**Signpost guide robot for public halls**

**Who needs it, and why**
Airports, stations and exhibition halls lose staff time to "where is…?". We want a signpost guide robot: a pole with three turning LED arms and a camera head, and a life-size attendant who holds a touchscreen. A traveller picks a destination; an arm points to it and shows its name and distance.

**Goals**
- 60 a year, at a works cost of €15,000 each, with the year's tooling included
- Any arm reaches any bearing within 5 s, from wherever it stands
- It points within 3°, also after somebody has pushed it round, without a service visit
- Two lines of 60 mm capitals, readable from both sides
- Touch picture between 0.8 and 1.4 m above the floor
- 18 hours a day, 500 calls a day

**People**
- An adult may hang on any arm's tip: 800 N, with no lasting bend
- Visitors lean on the screen with 300 N and tug at a hand with 100 N
- An arm that meets someone stops against less than 15 N at its tip
- Emergency stop for all motion, 0.6 to 1.7 m high; the signs stay lit
- 2.1 m of headroom under the arms

**Site**
- The lowest soffits are at 2.9 m
- Arms sweep a circle of at most 2.5 m
- At most 140 kg, for raised floors
- Prepared floor points: four M12 anchors on a 380 mm circle around a 50 mm cable entry; a floor duct and further anchors are possible beside them
- 230 V, 450 W continuous; dry indoor use, IP20
- The touch monitor has a VESA 100 mount
- One technician reaches any drive or display on site, with the pole left standing

# The design

**Three signs under a 2.9 m soffit**

Two site demands collide. Each arm needs a level of its own, and a level must hold a motor, a slip ring and two bearings. That comes to 190 mm. Three levels, a neck and the camera head add 858 mm above the fixed pole. Started at 2.1 m, they end at 2.96 m and hit the soffit. I keep the soffit limit, end the pole at 1,944.5 mm, and miss the headroom. The force with which an arm can push therefore matters all the more.

**What a hanging adult does**

800 N at the long arm's tip, 1.1 m out, is 880 N m. The arm's own 7 kg adds about 35 N m. This moment decides the structure.

One layout puts the motors in the foot and drives the arms through nested tubes. Those tubes would be about 1.9 m long and could only be drawn out upward, which the soffit forbids. I choose a short fixed core with a drive in every level.

The core is a 42CrMo4 tube, 35 mm outside and 24 inside. At its cable slot the section modulus is about 2,370 mm³, so 915 N m gives about 390 MPa against a yield of 650. A 30 mm tube with the same bore would reach 585 MPa before any slot is cut.

Each arm bolts to an upright steel web between two aluminium plates, which run on sealed 6007 bearings. The hanging adult puts 5.4 kN on each end of the web (800 N × 1.04 m / 154 mm). At the upper screws that gives 5.4 kN × 31 mm / 792 mm³ = 211 MPa, and up to 240 MPa is possible. 6061 aluminium, which yields at about 275, would have little margin there; S355 yields at 355. Two 6 mm dowels at each end take the force. The arm's frame has no dowels yet: four M5 screws hold it to its bracket, at 800 N × 0.95 m / 137 mm / 2 = 2.8 kN each. That is more than their grip, so the frame could slip in the 5.5 mm holes and stay sagged. Dowels must be added there.

The pole is 133 × 3 mm stainless tube. Beside its rear service opening it sees about 50 MPa. A 6 mm wall would add about 15 kg, which is all that the mass limit leaves.

**Any bearing in five seconds**

A cable loop is cheaper than a slip ring, but it sometimes has to unwind by a full circle: 360° at 56°/s, plus 1 s for starting and stopping, is 7.4 s. With a slip ring the longest move is 180°, or 4.2 s.

A 20 W brushless motor with a 100:1 gearbox rides in each level. Its 20-tooth pinion walks round a fixed 64-tooth brass gear, which makes 320:1 in all, and 3,000 rpm becomes 56°/s. The long arm asks 3.4 N m to reach full speed in 1 s. The motor could give 64 mN m × 320 × 0.65 = 13 N m, and the driver limits it to 8. The motor stands under the slip ring: it ends 106 mm up the level, and the ring begins at 112. The arms need no brake, since weight gives no torque about an upright axis.

The head uses the same bearings and gears with a small geared stepper, which turns it at 30°/s with up to 1.2 N m.

**Meeting people**

The fixed gear is held between two dry linings: 590 N × 2 × 0.0245 m × 0.35 = 10 N m. A short arm, 0.80 m long, then pushes with at most 12.5 N at its tip, and the long one with 9 N. At full speed the long arm carries 1.2 J. The clutch cannot soften that first knock, since the arm's own mass lies outside it. An absolute encoder reads each arm against the core, past the clutch, so a pushed arm knows where it is and turns back.

**Arms that are mostly display**

Stock LED modules of 304 × 152 mm hold two lines of 60 mm capitals. Seven stand on each side of the three arms, on magnets. They cling to a 2 mm galvanised plate between two extruded aluminium rails. The plate also takes the converters' heat to the rails. A hand on the arm could pull one loose, so a coated steel cord of about 140 mm runs through the plate and ties each display to the one behind it. A display that comes off draws the other against the plate, and hangs from it.

**An attendant who only stands**

Nothing in the brief asks her to move, so I give her no joints. Two 30 × 6 mm leg tubes of S355 stand on anchored soles and carry a welded frame. A 300 N push at the top of the picture, 1.28 m high, gives each leg 192 N m, or 83 MPa. The hands are screwed to a bar behind the screen, so each arm is held at both ends.

**Sixty a year**

The figure has more than thirty different shells. Thirty injection moulds at €8,000 would put €4,000 on each robot of the first year. I print the shells in PA12 powder, mostly with 2 mm walls, and paint them. Prints stray by about 0.7 mm from boss to boss, so 8 mm pilots sit in 9 mm holes. The skirt, screen case and head shells are large and open, so they are vacuum formed in ABS. Flat metal is laser-cut, the foot cone is spun, and round drive parts are turned. The collars are bored tube.

**Power, leads and the stop**

Mains ends on a tray in the lower part of the pole, behind a screwed door; only 24 V and data go higher. Displays, head and attendant take 14.5 A and the motors up to 2.9 A, from a bought supply of 25 A. The slip rings' leads run down the core to keyed sockets behind an upper door. The stop button, 1,224 mm high at the rear, opens a safety relay that cuts only the motor supply. The arms then run on until friction stops them. How far has to be worked out before release; the drive boards may have to brake them.

**Putting it up and getting back in**

The base disc is anchored first, then come the wired tray, the welded pole and the cone. Lowering the pole over the tray takes 3.04 m of height. Under the lowest soffits, disc, tray and pole are therefore joined lying down, stood up together and then anchored. Core, drives and head are built and run on a bench. They go on as one column, held by six M6 screws from below. Lifting the column clear takes about 63 mm, which leaves 34 mm under the soffit. The arms follow, and the attendant is built from the feet up.

For service, a display pulls off its magnets, and one screw in its back frees the cord. To reach an arm's drive, the technician takes off the arms and the upper door. The collars, bored to 134 mm, then slide down the 133 mm pole. The head's drive lies behind its back shell, which two screws hold.

**Against the brief**

*Missed:* headroom under the lowest arm, which reaches 0.80 m from the axis. It is 1,946 mm at the root and 1,956 under the displays; the other two arms leave more than 2.1 m. Planters or a rail can keep passers-by out, but a very tall traveller who leans over the screen may come under it. Higher halls can have a longer pole. Every other hall needs a fixed rail round that arm's sweep, with the stop button on it, a section that the technician can unbolt, and the attendant moved out until no traveller can lean in. The buyer has yet to be asked whether that may replace the 2.1 m. The mass limit leaves about 15 kg for the rail and the sensors together. Also missed is the 15 N at first contact: stopping 1.2 J within 20 mm takes 60 N. Only the steady push afterwards stays below the limit. Each arm needs sensors that stop it before it touches anyone: braking takes 1.2 J / 8 N m = 0.15 rad, or 0.17 m at the tip, plus reaction time. The 800 N hang is not met either until dowels hold the arms' frames to their brackets.

*Met:* height 2,803 mm of 2,900; swept circle about 2,210 mm of 2,500; slowest move 4.2 s of 5; two lines of capitals on both sides; picture from 917 to 1,283 mm, within 800 to 1,400; stop height 1,224 mm, within 600 to 1,700, with the signs left lit; anchors, cable entry and VESA 100; IP20, with 3 mm vents behind mesh; access to drives and displays. Continuous power is about 390 W of 450, at 90% supply efficiency. It can touch 465 W for a second while every axis accelerates under fully lit displays.

*To be tested:* the 800 N hang with those dowels in, which the sums allow for core, web and pole but a jump would exceed; the lean and the tug; the steady push, which rests on each clutch's setting; the 3°, of which the gear mesh uses 0.3; whether the sensors stop each arm in time from full speed; how far it runs on after an emergency stop; the mass, estimated at 125 kg before rail and sensors; and the daily duty.

*Not costed:* the €15,000. Printed and formed shells, stock displays and shared drive parts serve it, but a priced parts list, with the year's tooling, has to show it before release.

The model that follows has neither the rail, nor the arms' sensors, nor the dowels in their frames. For the rail, its distance from the arm, its fixing to the floor and the attendant's new place have to be worked out; for the sensors, their kind, range and reaction time. All three protect visitors, so please hold its release until they are in.

design.py (build123d, millimetres) builds the pieces and their assembly, and ends with product, the parts list, where each made piece names the folder of its shop programs. Its other words: bodies: what moves as one, the first standing still; joins: how the copies of a body hold; joints: a tree, each at 0 in the pose drawn; couples: gears, screws, belts and cables; cables: drawn only; order: each copy with the way it comes from, and how far; show: about six seconds of the product at work; stands: false if it is held, hung or bolted down; mounted: what a wall, door or bench holds; yearly: how many are made in a year; spec: the ratings, loads, sizes and flows of such a product; drives: what moves each axis; tools: tool points with their payload. Part 1 of 5:

FILE: design.py
"""Signpost guide robot: a pole with three turning LED arms and a camera head, and an attendant who holds the touchscreen."""
import math
from collections import namedtuple
from functools import cache

from build123d import *


# ---------------------------------------------------------------- pose
ARM_POSES = (3, 183, 183)  # bearings of the lower, middle and top arm
HEAD_POSE = 8
FIGURE_AT = (-590, 40, 0)

# ---------------------------------------------------------------- foot and pole
POLE_D, POLE_WALL, POLE_TOP = 133, 3, 1944.5
CONE_D, CONE_H, CONE_RIM, CONE_T, CONE_HOLE, CONE_TOP_D, CONE_BEND = 480, 74, 14, 1.5, 134, 144, 5
CONE_LIFT = 1  # it rests on the gussets, with its rim just clear of the floor
DISC_D, DISC_T, ANCHOR_PCD, ENTRY_D = 420, 20, 380, 50  # floor face: four M12 anchors and the cable entry
FLANGE_D, FLANGE_T, FLANGE_PCD, FLANGE_BORE = 210, 12, 176, 133.4
POLE_FOOT = DISC_T + 4  # the tube ends inside its flange
GUSSET_W, GUSSET_H, GUSSET_T, GUSSET_NOSE = 34, CONE_H - CONE_T - DISC_T - FLANGE_T, 6, 4
RING_D, RING_BORE, RING_T, RING_TOP, RING_PCD = 126.6, 64, 10, 1931, 96  # welded into the pole
OPENING_W, OPENING_H, OPENING_R, DOOR_Z = 86, 940, 10, 590  # service opening at the rear
UPPER_OPENING_H, UPPER_DOOR_Z = 180, 1790  # gives a hand the column's screws, its cord grip and its plugs
DOOR_LAP, DOOR_T, DOOR_ANGLE, DOOR_R = 26, 1.5, 104, 5
DOOR_BREAK = 0.3  # the doors' rims and vents are brushed back so far on both faces
VENT_W, VENT_H, VENT_Z, VENT_ANGLES = 3, 40, 440, range(-28, 29, 8)
MESH_T, MESH_H, MESH_ANGLE = 0.4, 50, 66  # keeps wires and splashes out of the vents
PANEL_Z, PANEL_W, PANEL_H, PANEL_R, PANEL_FACE, PANEL_WALL = 1200, 60, 132, 12, 80, 4  # stop panel at the rear
PANEL_OPENING, PANEL_SCREW, PANEL_SEAT, STOP_Z, RESET_Z = (40, 88), 55, 73.5, 24, -24
SWITCH_D, SWITCH_HOLE, SWITCH_L = 22, 22.4, 38  # panel switches to IEC 60947-5-1
STAY_Z, STAY_L, STAY_END = 1100, 90, 63.3  # props the tray's top from the pole's rear wall
TRAY_T, TRAY_R, TRAY_W, TRAY_LIP, TRAY_FACE = 2, 2, 92, 16, STAY_END - STAY_L
TRAY_TOP, TRAY_LIP_Z, FOOT_W, FOOT_END = 1115, 45, 80, 42
GLAND_X, SHEATH_Z, FILTER_Z, SUPPLY_Z = 12, 60, 345, 515  # the mains lead's sheath ends over its gland
MAINS_RAIL_Z, FUSE_RAIL_Z, PLUG_RAIL_Z = 235, 705, 975  # 230 V lies under the supply, and only 24 V over it
TRAY_SCREWS = [(-29, 28), (29, 28)]
RELAY_W, RELAY_STEPS = 22.5, ((49.5, 84), (40, 101), (30, 122))  # 99 long and 114.5 over its rail: half length and height of each step
RELAY_Y, RELAY_Z, RELAY_RAIL_L, RELAY_RAIL_SCREW = 5, 774, 46, 17  # too deep for the pole's bore, it stands face up on a bracket
RELAY_BRACKET_W, RELAY_BRACKET_END, RELAY_BRACKET_TOP, RELAY_BRACKET_SCREWS = 40, 30, 830, (795, 820)
TRAY_STUDS = {"mains": (30, 135, -1), "pole": (-30, 135, -1), "supply": (-30, 172, 1),
              "door": (12, 1038, 1), "lanyard": (-12, 1038, 1)}  # a stud to each lead: x, z, and its lug up (1) or down
DOOR_STUDS = {"door": 860, "lanyard": 965}  # the lanyard is taut long before the earth lead
POLE_STUD_Z, TRAY_WINDOW_D, TRAY_WINDOW_Z = 162, 44, 152  # the pole's own earth stud is reached through the tray
WELD_STUD_L, WELD_STUD_FOOT_D, WELD_STUD_SEAT = 16, 12, 2.5
TOOTHED_T, RING_LUG_T, RING_LUG_L, RING_LUG_BARREL_D = 0.6, 0.8, 16, 4.4
SHELF_Z, SHELF_T, SHELF_W, SHELF_FRONT = 1698, 3, 62, 18  # carries the column's sockets, behind the upper door
SADDLE_H, SADDLE_T, SADDLE_ANGLES, SADDLE_SINK = 22, 9, (75, 105), 0.2  # its two screws are sunk under the door's lap
SOCKET_X, SOCKET_Y = (-7, 21, 7, -21), 32  # of the lower, middle and top arm and the head
SOCKET_W, SOCKET_L, SOCKET_TOP, SOCKET_FOOT, SOCKET_FLOOR = 7, 17, 6, -13, -1  # from the shelf's top
PLUG_W, PLUG_L, PLUG_H = 5.5, 14, 11  # 2 x 6 poles at 2 mm; it passes the slot's liner and the core

# ---------------------------------------------------------------- one level, from its lower seam; the arm points along x
LEVEL_0, PITCH, SEAM = 1945, 190, 1
COLLAR_D = 138
COLLAR_BORE = POLE_D + 1  # bored; with the arms and the upper door off, the collars slide down the pole and bare the drives
CORE_D, CORE_BORE, CORE_FOOT, CORE_TOP, CORE_THREAD = 35, 24, 1884, 2676, 14  # ends M35 x 1.5 for KMK 7 locknuts
CORE_GROUND = CORE_D - 0.02  # 35 g6: the bearings slide on by hand, and the locknuts clamp them
SLIDE_BORE = 35.02  # 35 H7, of what is stacked on the core
LEAD, CORE_LEAD, CORE_PITCH = 0.5, 1, 1.5  # lead-in chamfers, and the pitch of the core's threads
BEARING_D, BEARING_W, INNER_RING_D, SEAT_D = 62, 14, 44, 62.02  # 6007 in a seat 62 H7
PLATE_D, PLATE_T, PLATE_Z, SHOULDER_D = COLLAR_BORE - 0.2, 16, 2, 57
DECK = PLATE_Z + PLATE_T
WEB_H = PITCH - 2 * DECK
WEB_X, WEB_T, WEB_W, WEB_SCREW_Y, WEB_DOWEL_Y = 50.5, 12, 45, 16, 6.5
SUB_FLANGE, SUB_SCREW, SUB_SHELL, SUB_BODY = (12.5, 39.1, 0.8), 16.65, (7.9, 24.7, 6), (10.8, 27.6, 10)  # D-sub of shell size A to IEC 60807-3
SUB_POCKET, SUB_WINDOW, SUB_R = (15, 43, 5), (12, 28.4), 3.2  # the socket lies so deep in the web that the collar slides over it
JACK_H, HOOD_W, HOOD_H, HOOD_EAR_T, HOOD_NECK, HOOD_L = 5.8, 15.5, 40, 6, 26, 36  # its jack posts, and the hood of the arm's plug
POST_D, POST_R, POST_ANGLES = 12, 57, (135, 225)
WAVE_H, SPACER_D, SPACER_H = 1, 43, 3
FELT_D, FELT_BORE, FELT_T = 82, 70, 5  # squeezed to 4 between two levels, inside their screws
MODULE, GEAR_TEETH, PINION_TEETH, BACKLASH = 1, 64, 20, 0.08
CENTRES = MODULE * (GEAR_TEETH + PINION_TEETH) / 2
GEAR_Z, GEAR_W, GEAR_BORE, GEAR_WEB, RECESS_D = 19, 10, 42.04, 4, 56  # the linings lie in its recesses, away from the teeth's grease
CLUTCH_D, LINING_T, CLUTCH_T, SPRING_H = 55, 1.5, 2, 1.2
CLUTCH_NUT_D, CLUTCH_NUT_H, CLUTCH_NUT_FACE, NUT_SLOT_W, NUT_SLOT_DEPTH = 56, 8, 49, 5, 2  # DIN 70852 M42 x 1.5
LOCK_T, LOCK_D, LOCK_TABS = 1, 59, 7  # the tab washer under that nut
HUB_Z, HUB_D, HUB_FLANGE_Z, HUB_FLANGE_T, HUB_TOP = PLATE_Z + BEARING_W, 42, 17, 3, 42
LINING_Z = HUB_FLANGE_Z + HUB_FLANGE_T
CLUTCH_Z = LINING_Z + 2 * LINING_T + GEAR_WEB
LOCK_Z = CLUTCH_Z + CLUTCH_T + SPRING_H
HUB_FLATS, HUB_FLATS_Z, HUB_THREAD, FLATS_PLAY = 39, CLUTCH_Z - 0.5, 12, 0.2  # the flats key the clutch plate
GROOVE_W, GROOVE_FLOOR, GROOVE_Z = 6, 19.3, 29  # opposite the keyway, for the tab washer's inner tab
ENCODER_D, ENCODER_H = 46, 8  # magnetic ring, which sits on the spacer tube
ENCODER_Z = HUB_TOP + ENCODER_H / 2
PINION_W, PINION_HUB_D, PINION_H, SHAFT_D, SHAFT_FLAT = 13, 16, 18.8, 8, 3
SHAFT_PLAY = 0.02  # in the pinion's D-shaped bore
MOTOR_ANGLE, MOTOR_Z, MOTOR_D, GEARBOX_L, MOTOR_L = 90, 40, 36, 38, 28
PILOT_D, PILOT_BORE, MOTOR_PCD = 22, 22.03, 28  # face of a 36 mm planetary gearbox
BRIDGE_W, BRIDGE_L, BRIDGE_SPAN, BRIDGE_T, BRIDGE_SCREW = 27, 60, 42, 4, (3, 25.5)
BRIDGE_DOWEL = (-7, BRIDGE_SCREW[1])  # two dowels fix the gears' centres
TUBE_D, TUBE_WALL = 38, 1.4  # spacer tube, which carries the slip ring
SLIP_Z, SLIP_D, SLIP_L, SLIP_BORE, SLIP_COLLAR_D, SLIP_COLLAR_L = 112, 99, 54, 38.1, 63.5, 8.6
TAB_W, TAB_SLOT, TAB_T, TAB_END, TAB_PIN = 19.3, 9.5, 3.8, 65, 62  # the slip ring's fork, trimmed to clear the collar
SLIP_PCD, SLIP_HOLE, SLIP_SCREW_ANGLES = 45.7, 2.6, (33, 303)  # four holes in its hub's face, and two set screws
SLOT_Z, SLOT_L, SLOT_W = 101, 26, 10  # way of the leads out of the core
LINER_WALL, LINER_PLAY, LINER_FLANGE = 1, 0.2, (29, 17)  # covers that slot's edges
WIRE_D, WIRE_TURN, WIRE_BENDS, SLEEVE_Z = 1.1, 18.4, (3.5, 4.7), 30  # the ring's twelve wires turn into the slot in two rows of six; their sleeve begins well under it
GUARD_Z, GUARD_D, GUARD_HOOD_R, GUARD_HOOD_ANGLE = HUB_TOP + ENCODER_H, 43.2, 6.8, 110  # 2 clear of the motor that circles it
GUARD_WAY_D, GUARD_WAY_ANGLE, GUARD_PEG_L = 41, 42, 3  # the wires lie side by side in this way while it slides on
RISER_D, DATA_D = 6, 5  # leads in the pole: 12 x 0.25 mm2 in pairs, and Ethernet
SLEEVED_D, LANE_R, LANE_ANGLES = 5, 6, (90, 0, 270, 180)  # each slip ring's wires in their sleeve, and their places in the core
KEY_Z, KEY_L, KEY_W, KEY_H, KEY_DEPTH, KEY_PLAY = 37, 25, 5, 3, 1.9, 0.05  # parallel key to DIN 6885-3
KEYWAY_TOP, NOTCH_L = 18.7, 10  # in the hubs, and in the tubes over them
SENSOR_L, SENSOR_W, SENSOR_H, SENSOR_SCREW = 26.7, 20, 10, 6  # the encoder's read head, 0.8 off its ring
COLLAR_SCREW_Z = 6.5  # under the arm's root
WINDOW_W, WINDOW_H, WINDOW_R = 28.6, 134, 6
ADAPTER_D, ADAPTER_T, ADAPTER_HUB_D, ADAPTER_FOOT, ADAPTER_KEY_Z = 126, 12, 50, 1895, 1912
ADAPTER_PILOT_D, ADAPTER_PILOT_L = RING_BORE - 0.5, 6  # centres the column in the top ring
WELD_ROOM = 5  # chamfer under the adapter, over the top ring's weld
LOCKNUT_D, LOCKNUT_H = 50, 9  # KMK 7

# ---------------------------------------------------------------- arms, from the middle of their level
ARM_H, DISPLAY_X, LED_L, LED_H, ARM_MODULES = 168, 120, 304, 152, (2, 2, 3)
ARM_T, LED_T, LED_GAP = 54, 13.5, 0.4
LED_ROWS, STUD_D, STUD_AT = 40, 13, (120, 36)  # the mask has a rib to two rows of dots; magnetic studs
MAGNET_SEAT, MAGNET_T = 10.2, 3
CORD_AT, CORD_POST_D, CORD_POST_Z, CORD_EYE_L, CORD_BARREL_D, CORD_WAY = (0, 37), 7, 16, 11, 2.4, (54, 43)  # a cord through the leads' window ties two displays back to back
TIP_LOW, TIP_HIGH, TIP_R, ROOT_FLARE, COVER_WALL, EDGE_R = 76, 23, (8, 16), 10, 2, 3
RAIL_WALL, RAIL_LIP, RIB_T, RIB_Z, RAIL_SCREW_Z, RAIL_END_SCREWS = 4, 3, 8, 62, 68.5, (15, 50)
TIP_TAB_T, SLEEVE_D = 6, 8  # steel sleeves take the screws' force through the tip's tabs
SPINE_T, SPINE_H = 2, 150
BRACKET_W, BRACKET_BACK, BRACKET_H, BRACKET_WINDOW = 28, 24, 120, (17, 44, 5.2)
BRACKET_SCREWS = [(y, z) for y in (-7, 7) for z in (46, -36)]  # the upper pair pulls, and stands close under the plate
PRONG_T, PRONG_END, PRONG_Z, PRONG_SINK = 12, 182, (58, 79), 5.5
BOARD_L, BOARD_W, BOARD_T, BOARD_SCREW, STANDOFF_H = 100, 70, 1.6, (45, 30), 6
CONVERTER_X, CONVERTER_SCREW, CONTROLLER_SCREW = 105, 24, 35  # a converter to each pair of modules, from their middle
PAD_T, LEAD_WINDOW = 0.5, (45, 48)  # thermal pad under it, and the leads' way to the other face

# ---------------------------------------------------------------- camera head; rows are (forward, x0, x1, z0, z1, fullness, egg)
CAP_Z, CAP_RIM, CAP_TOP, NECK_D = LEVEL_0 + 3 * PITCH + PLATE_Z, 2, 2549, 74
CAP_BREAK = 0.4  # chamfer on the top cap's square edges
PAN_Z = 2567  # the pan drive is laid out from here like a level
PAN_FLANGE_D, PAN_FLANGE_T = 132, 8
PAN_SPACER_L = 56  # lifts the top locknut clear of the pan motor
HEAD_FRONT, LENS_Z, LENS_RING_D = 88, 2651, 70
GLUE_LINE = 0.1  # under formed shells
HEAD_WALL, NECK_HOLE, CAMERA_WINDOW, HEAD_SCREW = 3, NECK_D + 1, 76, (2688, -15)
HEAD = ((-123, -14, 14, 2670, 2690, 2, 0), (-118, -62, 62, 2636, 2724, 2.1, 0.04), (-95, -122, 122, 2590, 2766, 2.4, 0.1),
        (-50, -163, 163, 2560, 2795, 2.5, 0.12), (0, -177, 177, 2552, 2803, 2.6, 0.13), (40, -172, 172, 2556, 2798, 2.6, 0.14),
        (70, -161, 161, 2561, 2788, 2.7, 0.17), (83, -151, 151, 2565, 2779, 2.7, 0.19), (92, -136, 136, 2575, 2767, 2.7, 0.2))
VISOR_T, VISOR_FRONT, LENS_HOLE, GLASS_D = 2, 126, 50, 44
VISOR = ((78, -151, 151, 2566, 2778, 2.7, 0.2), (88, -141, 141, 2572, 2771, 2.7, 0.2), (104, -118, 118, 2583, 2752, 2.6, 0.16),
         (118, -82, 82, 2598, 2720, 2.3, 0.08), (VISOR_FRONT, -39, 39, 2612, 2690, 2, 0))
CHASSIS_T, CHASSIS_FOOT_W, CHASSIS_W, CHASSIS_FOOT_END, CHASSIS_WING_Z, CHASSIS_TOP, CHASSIS_R = 3, 76, 230, -34.5, 2635, 2766, 10
CHASSIS_SCREWS, HEAD_BOSSES = [(-28, -40), (28, -40)], [(105, 2650), (105, 2725)]
CAMERA_SCREW, HEAD_BOARD_Z = 18, 2730
CAPSULE_D, CAPSULE_L, CAPSULE_FLANGE_D, CAPSULE_FLANGE_T, ROTOR_D, ROTOR_L = 15.5, 24, 20, 2, 8, 14  # the head's slip ring, in the core's top
CLIP_X, CLIP_Z, CLIP_T, CLIP_POST_L = 14, 2689, 2.4, 50  # the clamp turns that slip ring's rotor with the head

# ---------------------------------------------------------------- attendant, from the floor between her ankles; her left is +x
# Rows are (z, x0, x1, y0, y1, fullness, egg)
WALL, PLAY = 2, 0.3  # of the printed shells
LEG_X, LEG_D, LEG_WALL, LEG_TOP, LEG_BOLTS = 58, 30, 6, 930, (660, 890)
SOLE_T, SOLE_ANCHORS, TOE_MAGNETS, TOE_PEG, PEG_HOLE = 12, (-116, 45), [(-28, -116), (28, -116)], (0, -154), 9  # an anchor under the toe, and one under the heel
HEEL_WEDGE, HEEL_TOP, HEEL_FLOOR, HEEL_MAGNETS = [(14, 20), (47, 80)], 66, 5, [(-19, 50), (19, 50)]
SOLE = [(26, -171, 25), (46, -146, 30), (46, -70, 200), (33, 52, 25), (16, 69, 20)]  # x, y and corner radius
SHOE_TOP, TOE_Y, ANKLE_Z, ANKLE_D, SPIGOT_D = 110, -90, 98, 46, 44
TONGUE_SEAM, TOE_NICK = [(8, 112), (9.5, 112), (5.5, 55), (4, 55)], (15, 7, 3)  # down the instep, and at the toe cap's seam: place, width and length
SHOE = ((6, -43, 43, -168, 68, 3.5, -0.16), (28, -48, 48, -176, 72, 3.2, -0.16), (40, -47, 47, -166, 70, 3, -0.14), (49, -44, 44, -132, 67, 2.8, -0.1),
        (57, -42, 42, -92, 63, 2.7, -0.04), (76, -39, 39, -62, 57, 2.7, 0), (118, -34, 34, -42, 47, 2.7, 0))
SHIN_FOOT, SHIN_RIM, SHIN_SLOPE, SHIN_BLEND, CUFF_Z = 121, 450, 22, 4, 441
SHIN = ((114, 19, 95, -38, 40, 2.6), (175, 30, 92, -34, 37, 2.4), (228, 33, 98, -36, 42, 2.3), (283, 28, 112, -43, 54, 2.3), (340, 17, 126, -50, 67, 2.3),
        (395, 13, 132, -55, 72, 2.4), (432, 15, 129, -56, 66, 2.5), (464, 22, 121, -54, 57, 2.7), (486, 29, 110, -50, 50, 2.9))
KNEE_X, KNEE_W, KNEE_DEEP, KNEE_FOOT, KNEE_Z, KNEE_TOP, THIGH_TOP = 68, 71, 86, 419, 480, 520, 600
KNEECAP_D, KNEECAP_Y, KNEECAP = 88, -9, [(25, 514), (25, 484, 40), (18, 454, 19)]  # a shield, as seen from the front
HEM, WAIST, CHEST, SIDE = 545, 1032, 1231, 145
SKIRT = ((520, -142, 142, -90, 90, 2.4), (600, -148, 148, -95, 95, 2.4), (753, -165, 165, -108, 108, 2.4), (850, -175, 175, -115, 115, 2.4),
         (910, -170, 170, -112, 112, 2.4), (WAIST, -140, 140, -92, 92, 2.4), (1055, -134, 134, -88, 88, 2.4))
SKIRT_WALL, SKIRT_SCREW_X, FORMER_T, HIP_Z, FORMER_SCREW_X = 3, 55, 14, 1020, 22
TORSO = ((1015, -144, 144, -94, 94, 2.4), (WAIST, -140, 140, -92, 92, 2.4), (1100, -124, 124, -86, 81, 2.5), (1160, -131, 131, -94, 84, 2.6),
         (1215, -141, 141, -108, 92, 2.8), (1262, -150, 150, -118, 98, 2.9), (1325, -158, 158, -102, 98, 3), (1372, -160, 160, -74, 85, 3),
         (1396, -152, 152, -59, 73, 2.8), (1408, -122, 122, -52, 68, 2.6), (1420, -76, 76, -44, 62, 2.2), (1426, -44, 44, -30, 46, 2))
BOX, BOX_WALL, SHOULDER_Z, SHOULDER_SCREW_X = 35, 2, 1330, 124  # square tube of the frame
BACK = BOX / 2
TORSO_PLATE_T, TORSO_PLATE_W, TORSO_PLATE_Z, TORSO_EAR_Z = 2, 212, (1045, 1345), 1382
BOSS_X, WAIST_BOSSES, CHEST_BOSSES = 95, (1062, 1205), (1250, 1370)
BOSS_PILOT_D, BOSS_SCREW_HOLE = 8, 5  # pilots and screws have room for prints that stray by 0.7 from boss to boss
AMPLIFIER_Z, TERMINAL_AT, ROUTER_Z, COMPUTER_Z = 1060, (88, 1135), 1158, 1296  # each has 60 or more free before its sockets
SPEAKER_AT, SPEAKER_D, NECK_LEAD_Y = (74, 8, 1572), 50, -30  # the speakers sound from the sides of her head
MICROPHONE_X, MICROPHONE_Y, MICROPHONE_Z, MICROPHONE_L = (30, 52), -94, 1316, 120  # over the screen's top edge, beside the badge
HATCH_W, HATCH_H, HATCH_Y, HATCH_SCREW, FAN_SCREW = 150, 116, 84, (67, 50), 25
THROAT_D, THROAT_Y, THROAT_TOP = 106, 8, 1510
POST_TOP, POST_WALL, SKULL_SCREW_X = 1490, 3, 34
THROAT = ((1340, -38, 38, -66, 48, 2), (1378, -49, 49, -64, 57, 2), (1400, -52, 52, -53, 60, 2), (1425, -53, 53, -45, 61, 2), (1520, -53, 53, -45, 61, 2))
LAPEL = ((1305, -108, 108, -116, 92, 2.4), (1380, -100, 100, -88, 82, 2.8), (1415, -82, 82, -70, 77, 3.1), (1440, -67, 67, -58, 72, 2.3), (1462, -57, 57, -49, 65, 2))
LAPEL_EDGE = [(78, 1470), (78, 1416), (72, 1396), (58, 1374), (14, 1328)]
NECKLINE = [(54, 1475), (54, 1430), (6, 1377)]
LAPEL_SEAM = [(5, 1379), (3, 1379), (-19, 1351), (-17, 1351)]
LAPEL_LAND = [(-4, 1463), (-41, 1435), (-55, 1430), (-55, 1463)]  # y and z; it blunts the lapels' edges beside the neck
BADGE_D, BADGE_Z, BADGE_Y = 37, 1330, -110
SKULL = ((1455, -9, 9, -72, -54, 2), (1464, -31, 31, -83, -14, 2), (1486, -54, 54, -91, 44, 2.1), (1517, -71, 71, -97, 77, 2.2),
         (1556, -86, 86, -101, 97, 2.3), (1594, -92, 92, -100, 104, 2.3), (1632, -82, 82, -86, 96, 2.3), (1660, -62, 62, -64, 76, 2.2))
FACE_EDGE, FACE_TOP, FACE_DIP = [(73, 1564), (65, 1526), (49, 1493), (27, 1470)], 1564, 13
CHIN, BROW_X, BROW_TOP = 1463, 69, 1630
FACE_CENTRE = (0, 0, FACE_TOP)  # the edges of face plate and brow visor point here, and so stand about square to the skin
SKULL_FLOOR = 3
HAT_AT, HAT_TILT = (0, 3, 1629), 7
HAT = ((-6, -80, 80, -91, 91, 2.3), (10, -84, 84, -95, 95, 2.3), (32, -85, 85, -95, 95, 2.3), (41, -84, 84, -94, 94, 2.3),
       (49, -78, 78, -88, 88, 2.3), (52, -66, 66, -76, 76, 2.3))
HAT_CROWN = ((47, -64, 64, -72, 72, 2.2), (54, -54, 54, -61, 61, 2.1), (61, -32, 32, -36, 36, 2), (65, -7, 7, -8, 8, 2))  # it rises inside the rim
HAT_SEAT = (66, 76)  # half axes of its spigot
HAT_LUG_X, HAT_LUG_Y, HAT_LUG_W, HAT_SCREW_Z, HAT_SCREW_GRIP = 24, (58, 67), 10, -15, 3  # two screws hold it from the back of her head
HAT_PIN_D, HAT_PIN_X, HAT_PIN_Z = 26, -89, 24
UPPER_ARM = ((1120, 162, 240, -41, 41, 3), (1211, 158, 238, -44, 44, 3), (1255, 152, 236, -47, 47, 3), (1306, 128, 232, -51, 51, 2.8),
             (1345, 112, 226, -51, 51, 2.6), (1376, 108, 211, -43, 43, 2.4), (1395, 114, 185, -28, 28, 2.2), (1403, 132, 156, -10, 10, 2))
ARMPIT, ELBOW_TOP = SIDE + 0.5, 1127
BONE_D, BONE_WALL, BONE_START = 20, 4, 2
SHOULDER_LOW, SHOULDER_HIGH, SHOULDER_X, SHOULDER_DEEP = 1293, 1367, 190, 94
SHOULDER_PIN, ELBOW_PIN, ELBOW_AT, WRIST_AT = (160, 0, 1340), (204, 0, 1098), (207, 0, 1074), (130, -165, 920)
ELBOW = ((1032, 196, 218, -12, 12, 2), (1042, 180, 234, -30, 30, 2.3), (1068, 172, 243, -40, 40, 2.8), (1096, 173, 235, -37, 37, 3), (1134, 179, 220, -28, 28, 3))
ELBOW_HUB_D, ELBOW_HUB_X, ELBOW_HUB_Z, ELBOW_RECESS = 28, 244, 1070, (203, 1111)
FOREARM_START, FOREARM_L, WRIST_R = 32, 192, 28
FOREARM = ((-6, -39, 39, -39, 39, 2.3), (50, -38, 38, -39, 39, 2.4), (130, -33, 33, -33, 33, 2.4), (198, -28, 28, -28, 28, 2.1))
SCREEN_AT, SCREEN_LEAN, SCREEN_W, SCREEN_H, SCREEN_R = (0, -240, 884), 10, 272, 421, 18
SCREEN_T, CASE_WALL, CASE_DRAFT, CASE_EDGE = 34, 4, 3, 10
PICTURE_W, PICTURE_H, PICTURE_Y, BUTTON_D, BUTTON_Y = 242, 372, 9, 16, -190
VESA, VESA_W, VESA_T = 100, 124, 4  # VESA 100
MOUNT_Z, MOUNT_END, MOUNT_BOLTS, STEM, STEM_WALL, STEM_END = 1090, -135, (-106, -124), 30, 4, -23
FINGER_X, FINGER_R = (124, 108, 93, 78), 7
HAND_BAR, HAND_BAR_L, HAND_BAR_UP, TONGUE_W = 12, 224, 40, 60  # behind the screen; both hands are screwed to it
PALM, PALM_SOCKET, PALM_FLOOR = 24, 8, 8
PLUG_HOLE, BAY = 24, (70, 84, 18)  # passes an HDMI plug; the monitor's sockets lie in a bay in its back

# ---------------------------------------------------------------- bought units and standard parts
UNIT_BOXES = {"Power supply": (81, 216, 40), "Mains filter": (50, 50, 30), "Converter": (60, 40, 18), "LED controller": (90, 60, 14), "Camera": (50, 50, 42),
              "Computer": (96, 84, 42), "Router": (80, 56, 24), "Terminal block": (18, 56, 18), "Amplifier": (56, 28, 22)}
BUSH_T = 2  # flange of the rubber bushes
EAR_T = 2  # units with ears are screwed on from the side that opens
EARS = {"Power supply": [(x, y) for x in (-25, 25) for y in (-114, 114)], "Mains filter": [(0, -31), (0, 31)],
        "Computer": [(x, y) for x in (-53, 53) for y in (-25, 25)], "Router": [(0, -33), (0, 33)],
        "Terminal block": [(0, -33), (0, 33)], "Amplifier": [(-33, 0), (33, 0)]}
CLINCH = {3: (4.2, 6.3, 1.5), 4: (5.4, 7.9, 2)}  # self-clinching nuts: hole, body and height
THREAD_PITCH = {3: 0.5, 4: 0.7, 5: 0.8, 6: 1, 8: 1.25, 10: 1.5, 12: 1.75}
FINE_PITCH = {16: 1.5, SWITCH_D: 1, CORE_D: CORE_PITCH, HUB_D: CORE_PITCH}
CLEARANCE = {3: 3.4, 4: 4.5, 5: 5.5, 6: 6.6, 8: 9, 10: 11, 12: 14}
CAP_HEAD = {3: 5.5, 4: 7, 5: 8.5, 6: 10, 8: 13, 10: 16, 12: 18}
KEY = {3: 2.5, 4: 3, 5: 4, 6: 5, 8: 6, 10: 8, 12: 10}
NUT = {5: (8, 4.7, 6.2)}  # across flats, and height without and with its nylon ring
X, Y, Z = Vector(1, 0, 0), Vector(0, 1, 0), Vector(0, 0, 1)
UP = (Align.CENTER, Align.CENTER, Align.MIN)
CUT, KEEP = Mode.SUBTRACT, Mode.INTERSECT


# ================================================================ features
Bore = namedtuple("Bore", "at along d depth tap thread sink flat ream", defaults=(0, 0, 0, False, False))


def tapped(at, along, m, length):
    """A hole with a full thread of that length, and room under the tap."""
    pitch = THREAD_PITCH[m]
    return Bore(at, along, round(m - pitch + 0.001, 1), round(length + 3 * pitch, 1), m, length)


def sunk(at, along, m, depth):
    """A clearance hole for an ISO 10642 head."""
    return Bore(at, along, CLEARANCE[m], depth, sink=round(2.24 * m, 2))


def counterbored(at, along, m, depth):
    """A clearance hole for an ISO 4762 head, which lies 0.5 under the face."""
    return [Bore(at, along, CLEARANCE[m], depth), Bore(at, along, CAP_HEAD[m] + 1, m + 0.5, flat=True)]


def drill(bores):
    """Drills the part in hand."""
    tools = []
    for b in bores:
        r, tip = b.d / 2, 0 if b.flat else 0.3 * b.d
        mouth = ([(b.tap / 2, -0.6), (b.tap / 2, b.thread), (r, b.thread)] if b.tap else
                 [(b.sink / 2 + 8, -8), (r, b.sink / 2 - r)] if b.sink else [(r, -0.6)])
        profile = [(0, mouth[0][1]), *mouth, (r, b.depth), (0, b.depth + tip)]
        tool = Solid.revolve(Face(Wire.make_polygon([(u, 0, v) for u, v in profile])), 360, Axis.Z)
        tools.append(Plane(b.at, z_dir=b.along) * tool.rotate(Axis.Z, 37))
    add(tools, mode=CUT, clean=False)


def polar(r, angle):
    return r * math.cos(math.radians(angle)), r * math.sin(math.radians(angle))


def circle_of(d, count, start=0):
    return [polar(d / 2, start + 360 * k / count) for k in range(count)]


def corners(x, y):
    return [(-x, -y), (x, -y), (x, y), (-x, y)]


def both_sides(half):
    """An outline from its half at +x."""
    return [*half, *((-p[0], *p[1:]) for p in reversed(half))]


def outline(points, plane=Plane.XY):
    """A sketch through corners (u, v) or (u, v, radius)."""
    turn = sum(a[0] * b[1] - a[1] * b[0] for a, b in zip(points, [*points[1:], points[0]]))
    with BuildSketch() as sketch:
        Polygon(*(p[:2] for p in (points if turn > 0 else points[::-1])), align=None)
        for u, v, radius in (p for p in points if len(p) > 2):
            fillet(sketch.vertices().sort_by_distance((u, v, 0))[0], radius)
    return plane * sketch.sketch


def rounded(w, h, r, plane=Plane.XY, at=(0, 0)):
    return outline([(at[0] + u, at[1] + v, r) for u, v in corners(w / 2, h / 2)], plane)


def turn(profile, mode=Mode.ADD):
    """Revolves a profile of (radius, z) about Z."""
    revolve(outline(profile, Plane.XZ), Axis.Z, mode=mode)


def block(x0, x1, y0, y1, z0, z1):
    return Solid.make_box(x1 - x0, y1 - y0, z1 - z0, Plane((x0, y0, z0)))


def slab(z0, z1):
    return block(-300, 300, -300, 300, z0, z1)


def rod(d, start, end):
    way = Vector(end) - Vector(start)
    return Solid.make_cylinder(d / 2, way.length, Plane(start, z_dir=way))


def prism(sketch, way):
    return Solid.extrude(sketch.face(), way)


def across(y):
    """The plane at that y, with x and z as its own axes."""
    return Plane.XZ.offset(-y)


def washer(d, bore, t):
    with BuildPart() as part:
        with BuildSketch():
            Circle(d / 2)
            Circle(bore / 2, mode=CUT)
        extrude(amount=t)
    return part.part


def gear_outline(teeth):
    """Involute teeth of 20 degrees, the first on +x."""
    pitch = MODULE * teeth / 2
    base, root, tip = pitch * math.cos(math.radians(20)), pitch - 1.25 * MODULE, pitch + MODULE
    involute = lambda r: math.tan(math.acos(min(base / r, 1))) - math.acos(min(base / r, 1))
    half = lambda r: math.degrees((math.pi * MODULE / 2 - BACKLASH) / (2 * pitch) + involute(pitch) - involute(r))
    foot = max(base, root + 0.3)
    at = lambda r, side, k: (*polar(r, 360 * k / teeth + side * half(r)), 0)
    edges = []
    for k in range(teeth):
        edges += [Edge.make_line(at(root, -1, k), at(foot, -1, k)), Edge.make_three_point_arc(at(foot, -1, k), at(pitch, -1, k), at(tip, -1, k)),
                  Edge.make_line(at(tip, -1, k), at(tip, 1, k)), Edge.make_three_point_arc(at(tip, 1, k), at(pitch, 1, k), at(foot, 1, k)),
                  Edge.make_line(at(foot, 1, k), at(root, 1, k)), Edge.make_line(at(root, 1, k), at(root, -1, k + 1))]
    return Face(Wire(edges))


def fair(rows, count):
    """Rows at even steps, on curves that pass through the given ones and never overshoot them."""
    steps = [math.hypot(b[0] - a[0], max(abs(v - u) for u, v in zip(a[1:5], b[1:5]))) for a, b in zip(rows, rows[1:])]
    rates = [[(v - u) / h for u, v in zip(a, b)] for a, b, h in zip(rows, rows[1:], steps)]
    slopes = [rates[0], *([2 * p * q / (p + q) if p * q > 0 else 0 for p, q in zip(a, b)] for a, b in zip(rates, rates[1:])), rates[-1]]
    out = []
    for i in range(count):
        s, k = i * sum(steps) / (count - 1), 0
        while k < len(steps) - 1 and s > steps[k]:
            s, k = s - steps[k], k + 1
        t, h = s / steps[k], steps[k]
        out.append([(1 + 2 * t) * (1 - t) ** 2 * a + t * (1 - t) ** 2 * h * p + t * t * (3 - 2 * t) * b + t * t * (t - 1) * h * q
                    for a, b, p, q in zip(rows[k], rows[k + 1], slopes[k], slopes[k + 1])])
    return out


def ring(z, x0, x1, y0, y1, n, egg, count=24):
    """Points round one section. n: 2 an ellipse, 4 nearly square; egg: how much wider it is toward +y."""
    points = []
    for k in range(count):
        turn = 2 * math.pi * (k + 4.5) / count + math.pi / 2
        u, v = math.cos(turn), math.sin(turn)
        r = (abs(u) ** n + abs(v) ** n) ** (-1 / n)
        points.append(Vector((x0 + x1) / 2 + (x1 - x0) / 2 * r * u * (1 + egg * r * v), (y0 + y1) / 2 + (y1 - y0) / 2 * r * v, z))
    return points


def hoop(points):
    """A closed curve through the points, as smooth where it closes as anywhere else."""
    slope = lambda j: sum(((points[j + k] - points[j - k]) * -3 * (math.sqrt(3) - 2) ** k for k in range(1, 10)), Vector())
    return Wire([Edge.make_spline(points, [slope(0), slope(-1)], periodic=True, parameters=list(range(len(points) + 1)), scale=False)])


@cache
def body(rows, wall=0.0, count=16):
    """A smooth solid up Z through rows (z, x0, x1, y0, y1, n, egg). With wall: the surface that far inside it (outside, if negative)."""
    grid = [ring(*row) for row in fair([(*row, 0)[:7] for row in rows], count)]
    sections = []
    for k, points in enumerate(grid):
        below, above = grid[max(k - 1, 0)], grid[min(k + 1, count - 1)]
        normals = [(points[(j + 1) % len(points)] - points[j - 1]).cross(above[j] - below[j]).normalized() for j in range(len(points))]
        moved = [p - n * wall for p, n in zip(points, normals)]
        if k in (0, count - 1):
            level = sum(p.Z for p in moved) / len(moved)
            moved = [Vector(p.X, p.Y, level) for p in moved]
        sections.append(hoop(moved))
    return Solid.make_loft(sections)


@cache
def skin_spot(rows, start, way):
    """Where a line from outside meets that body, and the way straight into it there."""
    point, normal = min(body(rows).find_intersection_points(Axis(start, way)), key=lambda found: (found[0] - Vector(start)).length)
    return point, normal * math.copysign(1, normal.dot(Vector(way)))


def join(*shapes, mode=Mode.ADD):
    """Adds sculpted bodies to the part in hand, one after the other."""
    for shape in shapes:
        add(shape, mode=mode, clean=False)


def cut(*shapes):
    join(*shapes, mode=CUT)


def common(first, *others):
    with BuildPart() as part:
        join(first)
        join(*others, mode=KEEP)
    return part.part


def mirrored(shape):
    with BuildPart() as part:
        join(shape.mirror(Plane.YZ))
    return part.part


# ================================================================ foot and pole
ANCHORS, FLANGE_BOLTS, RING_BOLTS = circle_of(ANCHOR_PCD, 4, 45), circle_of(FLANGE_PCD, 6), circle_of(RING_PCD, 6)
DISC_HOLES = [*(sunk((*p, DISC_T), -Z, 12, DISC_T + 1) for p in ANCHORS), *(tapped((*p, DISC_T), -Z, 10, DISC_T + 3) for p in FLANGE_BOLTS),
              *(tapped((*p, DISC_T), -Z, 5, 12) for p in TRAY_SCREWS)]
RING_HOLES = [Bore((*p, RING_T), -Z, CLEARANCE[6], RING_T + 1) for p in RING_BOLTS]
POLE_OPENINGS = [(OPENING_W, OPENING_H, DOOR_Z), (OPENING_W, UPPER_OPENING_H, UPPER_DOOR_Z), (*PANEL_OPENING, PANEL_Z)]  # width, height and middle
DOOR_SCREWS, UPPER_DOOR_SCREWS = ([s * (h + DOOR_LAP) / 2 for s in (-1, 1)] for h in (OPENING_H, UPPER_OPENING_H))
POLE_SCREWS = [*(DOOR_Z + z for z in DOOR_SCREWS), *(UPPER_DOOR_Z + z for z in UPPER_DOOR_SCREWS), PANEL_Z - PANEL_SCREW, PANEL_Z + PANEL_SCREW]
SADDLE_SCREWS = [((*polar(POLE_D / 2, angle), SHELF_Z - SADDLE_H / 2), Vector(*polar(-1, angle))) for angle in SADDLE_ANGLES]
POLE_HOLES = [*(tapped((0, POLE_D / 2, z), -Y, 4, POLE_WALL + 2) for z in POLE_SCREWS), Bore((0, POLE_D / 2, STAY_Z), -Y, CLEARANCE[5], POLE_WALL + 1),
              *(Bore(at, way, CLEARANCE[3], POLE_WALL + 1, sink=round(2.24 * 3 + 2 * SADDLE_SINK, 1)) for at, way in SADDLE_SCREWS)]
DOOR_SLOTS = [(angle, s * VENT_Z, VENT_W, VENT_H) for angle in VENT_ANGLES for s in (-1, 1)]
GUSSET = [(0, 2), (2, 0), (GUSSET_W, 0), (GUSSET_W, GUSSET_NOSE), (GUSSET_NOSE, GUSSET_H), (0, GUSSET_H)]
TRAY_UNITS = {"Mains filter": FILTER_Z, "Power supply": SUPPLY_Z}
DIN_RAILS, DIN_SCREW = (MAINS_RAIL_Z, FUSE_RAIL_Z, PLUG_RAIL_Z), 26
DIN_SCREWS = [(s * DIN_SCREW, z) for z in DIN_RAILS for s in (-1, 1)]
TRAY_NUTS = [*DIN_SCREWS, *((x, z + y) for name, z in TRAY_UNITS.items() for x, y in EARS[name]), *((0, z) for z in RELAY_BRACKET_SCREWS)]
RELAY_RAIL_SCREWS = [RELAY_Y + s * RELAY_RAIL_SCREW for s in (-1, 1)]
STUD_HOLE, GLAND_HOLE = 5, 16.2  # for self-clinching M5 studs and M16 glands
DOOR_HOLES = [*((STUD_HOLE, z - DOOR_Z) for z in DOOR_STUDS.values()), *((CLEARANCE[4], z) for z in DOOR_SCREWS)]
UPPER_DOOR_HOLES = [(CLEARANCE[4], z) for z in UPPER_DOOR_SCREWS]
TRAY_CUTS = [*((x, z, STUD_HOLE) for x, z, _ in TRAY_STUDS.values()), (0, TRAY_WINDOW_Z, TRAY_WINDOW_D), (0, STAY_Z, CLEARANCE[5]), *((*p, CLINCH[4][0]) for p in TRAY_NUTS)]
TRAY_FOOT_CUTS = [*((x, 0, GLAND_HOLE) for x in (-GLAND_X, GLAND_X)), *((*p, CLEARANCE[5]) for p in TRAY_SCREWS)]


def make_base_disc():
    with BuildPart() as part:
        add(washer(DISC_D, ENTRY_D, DISC_T))
        drill(DISC_HOLES)
    return part.part


def cone_line(inset):
    """Corners of the foot's skin, that far under its outside."""
    slope = math.atan2(CONE_H - CONE_RIM, (CONE_D - CONE_TOP_D) / 2)
    return [(CONE_HOLE / 2, CONE_H - inset), (CONE_TOP_D / 2 - inset * math.tan(slope / 2), CONE_H - inset, CONE_BEND - inset),
            (CONE_D / 2 - inset, CONE_RIM - inset * math.tan(math.pi / 4 - slope / 2), CONE_BEND - inset), (CONE_D / 2 - inset, CONE_LIFT)]


def make_foot_cone():
    """Drawn as it is spun: rim upward."""
    with BuildPart() as part:
        turn([(p[0], CONE_H - CONE_T - p[1], *p[2:]) for p in cone_line(0) + cone_line(CONE_T)[::-1]])
    return part.part


def make_pole_tube():
    with BuildPart() as part:
        with Locations((0, 0, POLE_FOOT)):
            add(washer(POLE_D, POLE_D - 2 * POLE_WALL, POLE_TOP - POLE_FOOT))
        for w, h, z in POLE_OPENINGS:
            extrude(rounded(w, h, OPENING_R, Plane.XZ, (0, z)), POLE_D, Y, mode=CUT)
        drill(POLE_HOLES)
    return part.part


def make_pole_flange():
    with BuildPart() as part:
        add(washer(FLANGE_D, FLANGE_BORE, FLANGE_T))
        with Locations(*FLANGE_BOLTS):
            Hole(CLEARANCE[10] / 2)
    return part.part


def make_gusset():
    with BuildPart() as part:
        extrude(outline(GUSSET), GUSSET_T)
    return part.part


def make_top_ring():
    with BuildPart() as part:
        add(washer(RING_D, RING_BORE, RING_T))
        drill(RING_HOLES)
    return part.part


def rolled(r, t, height, angle):
    """Adds a sheet that is rolled round the pole, about +y."""
    edge = Plane.XZ.rotated((0, 0, 90 - angle / 2))
    revolve(outline([(r, -height / 2), (r + t, -height / 2), (r + t, height / 2), (r, height / 2)], edge), Axis.Z, angle)


def door(opening, holes, slots=()):
    with BuildPart() as part:
        rolled(POLE_D / 2, DOOR_T, opening + 2 * DOOR_LAP, DOOR_ANGLE)
        fillet([e for e in part.edges() if abs(e.length - DOOR_T) < 0.01], DOOR_R)
        for angle, z, w, h in slots:
            with BuildSketch(Plane.XZ.rotated((0, 0, angle))):
                with Locations((0, z)):
                    SlotOverall(h, w, rotation=90)
            extrude(amount=-POLE_D, mode=CUT)
        chamfer(part.faces().sort_by(SortBy.AREA)[-2:].edges(), DOOR_BREAK)
        add([rod(d, (0, 0, z), (0, POLE_D, z)) for d, z in holes], mode=CUT)
    return part.part


def make_service_door():
    return door(OPENING_H, DOOR_HOLES, DOOR_SLOTS)


def make_upper_door():
    return door(UPPER_OPENING_H, UPPER_DOOR_HOLES)


def make_stop_panel():
    """A saddle on the pole, with a flat face for the stop and reset buttons."""
    with BuildPart() as part:
        extrude(rounded(PANEL_W, PANEL_H, PANEL_R, across(PANEL_FACE)), POLE_D / 4)
        fillet(part.edges().group_by(Axis.Y)[-1], 3)
        Cylinder(POLE_D / 2 + 0.02, 2 * PANEL_H, mode=CUT)
        extrude(rounded(*PANEL_OPENING, OPENING_R, across(PANEL_FACE - PANEL_WALL)), POLE_D / 4, mode=CUT)
        drill([Bore((0, PANEL_FACE, z), -Y, SWITCH_HOLE, PANEL_WALL + 1, flat=True) for z in (STOP_Z, RESET_Z)])
        drill([Bore((0, PANEL_FACE, s * PANEL_SCREW), -Y, d, depth, flat=True) for s in (-1, 1) for d, depth in ((CLEARANCE[4], 16), (8, PANEL_FACE - PANEL_SEAT))])
    return part.part


def make_electrical_tray():
    t, r, back, half = TRAY_T, TRAY_R, TRAY_FACE - TRAY_T, TRAY_W / 2
    with BuildPart() as part:
        foot = [(FOOT_END, DISC_T), (FOOT_END, DISC_T + t), (TRAY_FACE, DISC_T + t, r), (TRAY_FACE, TRAY_LIP_Z), (back, TRAY_LIP_Z), (back, DISC_T, r + t)]
        extrude(outline(foot, Plane.YZ), FOOT_W / 2, both=True)
        channel = both_sides([(half - t, TRAY_FACE, r), (half - t, back + TRAY_LIP), (half, back + TRAY_LIP), (half, back, r + t)])
        extrude(outline(channel, Plane.XY.offset(TRAY_LIP_Z)), TRAY_TOP - TRAY_LIP_Z)
        drill([*(Bore((x, y, DISC_T + t), -Z, d, 3) for x, y, d in TRAY_FOOT_CUTS), *(Bore((x, TRAY_FACE, z), -Y, d, 3) for x, z, d in TRAY_CUTS)])
    return part.part


def make_relay_bracket():
    t, r, face = TRAY_T, TRAY_R, TRAY_FACE + TRAY_T
    with BuildPart() as part:
        angle = [(RELAY_BRACKET_END, RELAY_Z - t), (RELAY_BRACKET_END, RELAY_Z), (face, RELAY_Z, r), (face, RELAY_BRACKET_TOP), (TRAY_FACE, RELAY_BRACKET_TOP), (TRAY_FACE, RELAY_Z - t, r + t)]
        extrude(outline(angle, Plane.YZ), RELAY_BRACKET_W / 2, both=True)
        drill([*(Bore((0, y, RELAY_Z), -Z, CLINCH[4][0], t + 1) for y in RELAY_RAIL_SCREWS), *(Bore((0, face, z), -Y, CLEARANCE[4], t + 1) for z in RELAY_BRACKET_SCREWS)])
    return part.part

def make_socket_shelf():
    """Its saddle lies on the pole's rear wall, under the upper opening."""
    r, foot, under, half = POLE_D / 2 - POLE_WALL - 0.02, SHELF_Z - SADDLE_H, SHELF_Z - SHELF_T, SHELF_W / 2
    with BuildPart() as part:
        turn([(0, SHELF_Z), (0, under), (r - SADDLE_T, under), (r - SADDLE_T, foot), (r, foot), (r, SHELF_Z)])
        for x in (-half, half - SHELF_T):
            extrude(outline([(SHELF_FRONT + 4, under), (r - SADDLE_T, under), (r - SADDLE_T, foot)], Plane.YZ.offset(x)), SHELF_T)
        extrude(rounded(SHELF_W, POLE_D, 4, Plane.XY.offset(foot), (0, SHELF_FRONT + POLE_D / 2)), SADDLE_H, mode=KEEP)
        with Locations(*((x, SOCKET_Y, SHELF_Z) for x in SOCKET_X)):
            Box(SOCKET_W + 0.4, SOCKET_L + 0.4, 2 * SADDLE_H, mode=CUT)
        drill([Bore(Vector(at) + way * POLE_WALL, way, 4, 7.5, flat=True) for at, way in SADDLE_SCREWS])
        drill([Bore((0, r, UPPER_DOOR_Z + UPPER_DOOR_SCREWS[0]), -Y, 6, 4, flat=True)])  # room for the door screw's tip
    return part.part


# ================================================================ core and joints
LEVELS = [LEVEL_0 + k * PITCH for k in range(3)]
KEY_SEATS = [ADAPTER_KEY_Z, *(z + KEY_Z for z in (*LEVELS, PAN_Z))]
LANES = [polar(LANE_R, angle) for angle in LANE_ANGLES]  # to the three arms and the head
WEB_MID = WEB_X + WEB_T / 2
SUB_SEAT = WEB_T - SUB_POCKET[2]
WEB_DOWELS = [(WEB_MID, s * WEB_DOWEL_Y) for s in (-1, 1)]
POSTS = [polar(POST_R, angle) for angle in POST_ANGLES]
PLATE_SCREWS = [(WEB_MID, -WEB_SCREW_Y), (WEB_MID, WEB_SCREW_Y), *POSTS]
MOTOR_PLACE = Rot(0, 0, MOTOR_ANGLE) * Pos(CENTRES, 0, 0)
BRIDGE_SCREWS, BRIDGE_DOWELS = ([tuple((MOTOR_PLACE * Pos(x, s * y, 0)).position)[:2] for s in (-1, 1)] for x, y in (BRIDGE_SCREW, BRIDGE_DOWEL))
MOTOR_SCREWS = circle_of(MOTOR_PCD, 4, 45)
BRIDGE_H = MOTOR_Z - DECK
PLATE_HOLES = [*(b for p in PLATE_SCREWS for b in counterbored((*p, 0), Z, 5, PLATE_T + 1)), *(tapped((*p, PLATE_T), -Z, 4, 10) for p in BRIDGE_SCREWS),
               tapped((-TAB_PIN, 0, PLATE_T), -Z, 5, 9.5), *(Bore((*p, PLATE_T), -Z, 4.02, 6.5, ream=True) for p in BRIDGE_DOWELS),
               *(Bore((*p, PLATE_T), -Z, 6.02, 8.5, ream=True) for p in WEB_DOWELS),
               tapped((PLATE_D / 2, 0, COLLAR_SCREW_Z - PLATE_Z), -X, 3, 7)]
WEB_FACE_HOLES = [*(tapped((WEB_T, y, z), -X, 6, WEB_T + 2) for y, z in BRACKET_SCREWS), *(tapped((SUB_SEAT, 0, s * SUB_SCREW), -X, 3, SUB_SEAT + 1) for s in (-1, 1)),
                  *(b for s in (-1, 1) for b in counterbored((WEB_T, s * SENSOR_SCREW, ENCODER_Z - PITCH / 2), -X, 3, WEB_T + 1))]
WEB_END_HOLES = [b for s in (-1, 1) for b in (*(tapped((WEB_T / 2, y, s * WEB_H / 2), -s * Z, 5, 12) for y in (-WEB_SCREW_Y, WEB_SCREW_Y)),
                                              *(Bore((WEB_T / 2, y, s * WEB_H / 2), -s * Z, 5.98, 11, ream=True) for _, y in WEB_DOWELS))]
POST_HOLES = [tapped((0, 0, 0), Z, 5, 12), tapped((0, 0, WEB_H), -Z, 5, 12)]
BRIDGE_HOLES = [*(Bore((*p, BRIDGE_H), -Z, CLEARANCE[3], BRIDGE_T + 1) for p in MOTOR_SCREWS),
                *(Bore((BRIDGE_SCREW[0], s * BRIDGE_SCREW[1], BRIDGE_H), -Z, CLEARANCE[4], BRIDGE_H + 1) for s in (-1, 1)),
                *(Bore((BRIDGE_DOWEL[0], s * BRIDGE_DOWEL[1], 0), Z, 3.98, 9, ream=True) for s in (-1, 1))]
PINION_SCREW_Z = (PINION_W + PINION_H) / 2
PINION_HOLES = [tapped((PINION_HUB_D / 2, 0, PINION_SCREW_Z), -X, 3, 6.5)]
COLLAR_SCREWS = (COLLAR_SCREW_Z - PITCH / 2, PITCH / 2 - COLLAR_SCREW_Z)
COLLAR_HOLES = [sunk((COLLAR_D / 2, 0, z), -X, 3, 4) for z in COLLAR_SCREWS]
ADAPTER_HOLES = [tapped((*p, ADAPTER_T), -Z, 6, ADAPTER_T + 2) for p in circle_of(RING_PCD, 6, 30)]
UPPER_BEARING_Z = PITCH - PLATE_Z - BEARING_W + WAVE_H
TUBE_L = UPPER_BEARING_Z - SPACER_H - HUB_TOP  # a ring spacer on it gives the bearing its full shoulder


def bored(bore, z0, z1, lead=LEAD):
    """The inner side of a turned profile, from its top down, with a lead-in at each end."""
    return [(bore / 2 + lead, z1), (bore / 2, z1 - lead), (bore / 2, z0 + lead), (bore / 2 + lead, z0)]


def keyway(z0, z1):
    """Broaches the part in hand, toward +x."""
    half = (KEY_W + KEY_PLAY) / 2
    add(block(0, KEYWAY_TOP, -half, half, z0, z1), mode=CUT)


def make_core():
    # 42CrMo4 as sold, at 30 HRC: 800 N hung on the long arm's tip give 390 MPa at the lowest slot, against a yield of 650
    with BuildPart() as part:
        r = CORE_GROUND / 2
        turn([(CORE_BORE / 2, CORE_FOOT), (r - CORE_LEAD, CORE_FOOT), (r, CORE_FOOT + CORE_LEAD), (r, CORE_TOP - CORE_LEAD), (r - CORE_LEAD, CORE_TOP), (CORE_BORE / 2, CORE_TOP)])
        with BuildSketch(across(r)):
            with Locations(*((0, z + SLOT_Z) for z in LEVELS)):
                SlotOverall(SLOT_L, SLOT_W, rotation=90)
        extrude(amount=r, mode=CUT)
        with BuildSketch(across(r)):
            with Locations(*((0, z) for z in KEY_SEATS)):
                SlotOverall(KEY_L, KEY_W, rotation=90)
        extrude(amount=KEY_DEPTH, mode=CUT)
    return part.part


def adapter_profile():
    foot, top, hub, pilot, rim = ADAPTER_FOOT - RING_TOP, LEVEL_0 + PLATE_Z - RING_TOP, ADAPTER_HUB_D / 2, ADAPTER_PILOT_D / 2, ADAPTER_D / 2
    return [(hub - LEAD, foot), (hub, foot + LEAD), (hub, -ADAPTER_PILOT_L), (pilot - CORE_LEAD, -ADAPTER_PILOT_L), (pilot, CORE_LEAD - ADAPTER_PILOT_L), (pilot, 0),
            (rim - WELD_ROOM, 0), (rim, WELD_ROOM), (rim, ADAPTER_T), (SPACER_D / 2, ADAPTER_T), (SPACER_D / 2, top), *bored(SLIDE_BORE, foot, top)]


def make_core_adapter():
    with BuildPart() as part:
        turn(adapter_profile())
        keyway(ADAPTER_FOOT - RING_TOP, LEVEL_0 + PLATE_Z - RING_TOP)
        drill(ADAPTER_HOLES)
    return part.part


def plate_profile():
    """The bearing goes in from z = 0. Retaining compound holds the lower one; the upper floats on its wave spring."""
    rim, seat = PLATE_D / 2, SEAT_D / 2
    return [(seat + LEAD, 0), (rim - LEAD, 0), (rim, LEAD), (rim, PLATE_T - LEAD), (rim - LEAD, PLATE_T), (SHOULDER_D / 2, PLATE_T),
            (SHOULDER_D / 2, BEARING_W), (seat, BEARING_W), (seat, LEAD)]


def make_carrier_plate():
    with BuildPart() as part:
        turn(plate_profile())
        drill(PLATE_HOLES)
    return part.part


def web_outline(size):
    return rounded(*size[:2], SUB_R, Plane.YZ.offset(WEB_T))


def make_carrier_web():
    # S355: 800 N hung on the long arm's tip put 5.4 kN on each end, which two dowels take, and at most 240 MPa on the upper M6 row, against a yield of 355
    with BuildPart() as part:
        Box(WEB_T, WEB_W, WEB_H, align=(Align.MIN, Align.CENTER, Align.CENTER))
        extrude(web_outline(SUB_POCKET), -SUB_POCKET[2], mode=CUT)
        extrude(web_outline(SUB_WINDOW), -WEB_T, mode=CUT)
        drill(WEB_FACE_HOLES + WEB_END_HOLES)
    return part.part


def make_carrier_post():
    r = POST_D / 2
    with BuildPart() as part:
        turn([(0, 0), (r - LEAD, 0), (r, LEAD), (r, WEB_H - LEAD), (r - LEAD, WEB_H), (0, WEB_H)])
        drill(POST_HOLES)
    return part.part


def hub_profile():
    """In the level's heights. Its foot stands on the lower bearing, and its top is threaded M42 x 1.5 for the clutch's nut."""
    r = HUB_D / 2
    return [(SPACER_D / 2, HUB_Z), (SPACER_D / 2, HUB_FLANGE_Z), (CLUTCH_D / 2, HUB_FLANGE_Z), (CLUTCH_D / 2, LINING_Z), (r, LINING_Z),
            (r, HUB_TOP - CORE_LEAD), (r - CORE_LEAD, HUB_TOP), *bored(SLIDE_BORE, HUB_Z, HUB_TOP, 0.3)]


GEAR_FACES = [LINING_Z + LINING_T - GEAR_Z + z for z in (0, GEAR_WEB)]
GEAR_INSIDE = [(RECESS_D / 2, GEAR_W), (RECESS_D / 2, GEAR_FACES[1]), *bored(GEAR_BORE, *GEAR_FACES), (RECESS_D / 2, GEAR_FACES[0]), (RECESS_D / 2, 0)]
PINION_INSIDE = bored(2 * SHAFT_FLAT, 0, PINION_H, SHAFT_D / 2 - SHAFT_FLAT + 0.3)  # the broach's pilot, and the lead-ins
SPACER_PROFILE = [(SPACER_D / 2, 0), (SPACER_D / 2, SPACER_H), *bored(CORE_D + 0.2, 0, SPACER_H, 0.3)]


def make_gear_hub():
    with BuildPart() as part:
        turn(hub_profile())
        add([block(-HUB_D, HUB_D, *sorted((s * HUB_FLATS / 2, s * HUB_D)), HUB_FLATS_Z, HUB_TOP) for s in (-1, 1)], mode=CUT)
        with BuildSketch(Plane.YZ.offset(-GROOVE_FLOOR)):
            with Locations((0, HUB_TOP)):
                SlotCenterToCenter(2 * (HUB_TOP - GROOVE_Z), GROOVE_W, rotation=90)
        extrude(amount=-GROOVE_W, mode=CUT)
        keyway(HUB_Z, HUB_TOP)
    return part.part


def make_fixed_gear():
    with BuildPart() as part:
        extrude(gear_outline(GEAR_TEETH), GEAR_W, Z)
        turn([(0, 0), (0, GEAR_W), *GEAR_INSIDE], CUT)
    return part.part


def pinion_bore():
    with BuildSketch() as bore:
        Circle((SHAFT_D + SHAFT_PLAY) / 2)
        with Locations((SHAFT_FLAT + SHAFT_PLAY, 0)):
            Rectangle(SHAFT_D, SHAFT_D, align=(Align.MIN, Align.CENTER), mode=CUT)
    return bore.sketch


def make_pinion():
    """The shaft's flat drives it; the set screw only keeps it in place."""
    with BuildPart() as part:
        extrude(gear_outline(PINION_TEETH), PINION_W, Z)
        Cylinder(PINION_HUB_D / 2, PINION_H, align=UP)
        turn([(0, 0), (0, PINION_H), *PINION_INSIDE], CUT)
        extrude(pinion_bore(), PINION_H, Z, mode=CUT)
        drill(PINION_HOLES)
    return part.part


def make_clutch_plate():
    with BuildSketch() as bore:
        Circle(HUB_D / 2 + 0.2)
        Rectangle(CLUTCH_D, HUB_FLATS + FLATS_PLAY, mode=KEEP)
    with BuildPart() as part:
        Cylinder(CLUTCH_D / 2, CLUTCH_T, align=UP)
        extrude(bore.sketch, CLUTCH_T, Z, mode=CUT)
    return part.part


def make_felt_ring():
    return washer(FELT_D, FELT_BORE, FELT_T)


def make_ring_spacer():
    with BuildPart() as part:
        turn(SPACER_PROFILE)
    return part.part


def tube_slots(cable):
    """(z, length, width): the notch that goes over the key's end, and the slot round the liner's flange, which it keeps in line with the core's."""
    return [(0, 2 * NOTCH_L, KEY_W + 2 * KEY_PLAY), *([(SLOT_Z - HUB_TOP, *(size + 2 * PLAY for size in LINER_FLANGE))] if cable else [])]


def keyed_tube(length, slots):
    with BuildPart() as part:
        add(washer(TUBE_D, TUBE_D - 2 * TUBE_WALL, length))
        with BuildSketch(Plane.XZ):
            for z, long, wide in slots:
                with Locations((0, z)):
                    SlotOverall(long, wide, rotation=90)
        extrude(amount=-TUBE_D, mode=CUT)
    return part.part


def make_spacer_tube():
    return keyed_tube(TUBE_L, tube_slots(True))


def slot_outline(length, width):
    return across(TUBE_D / 2) * Pos(0, SLOT_Z) * SlotOverall(length, width, rotation=90)
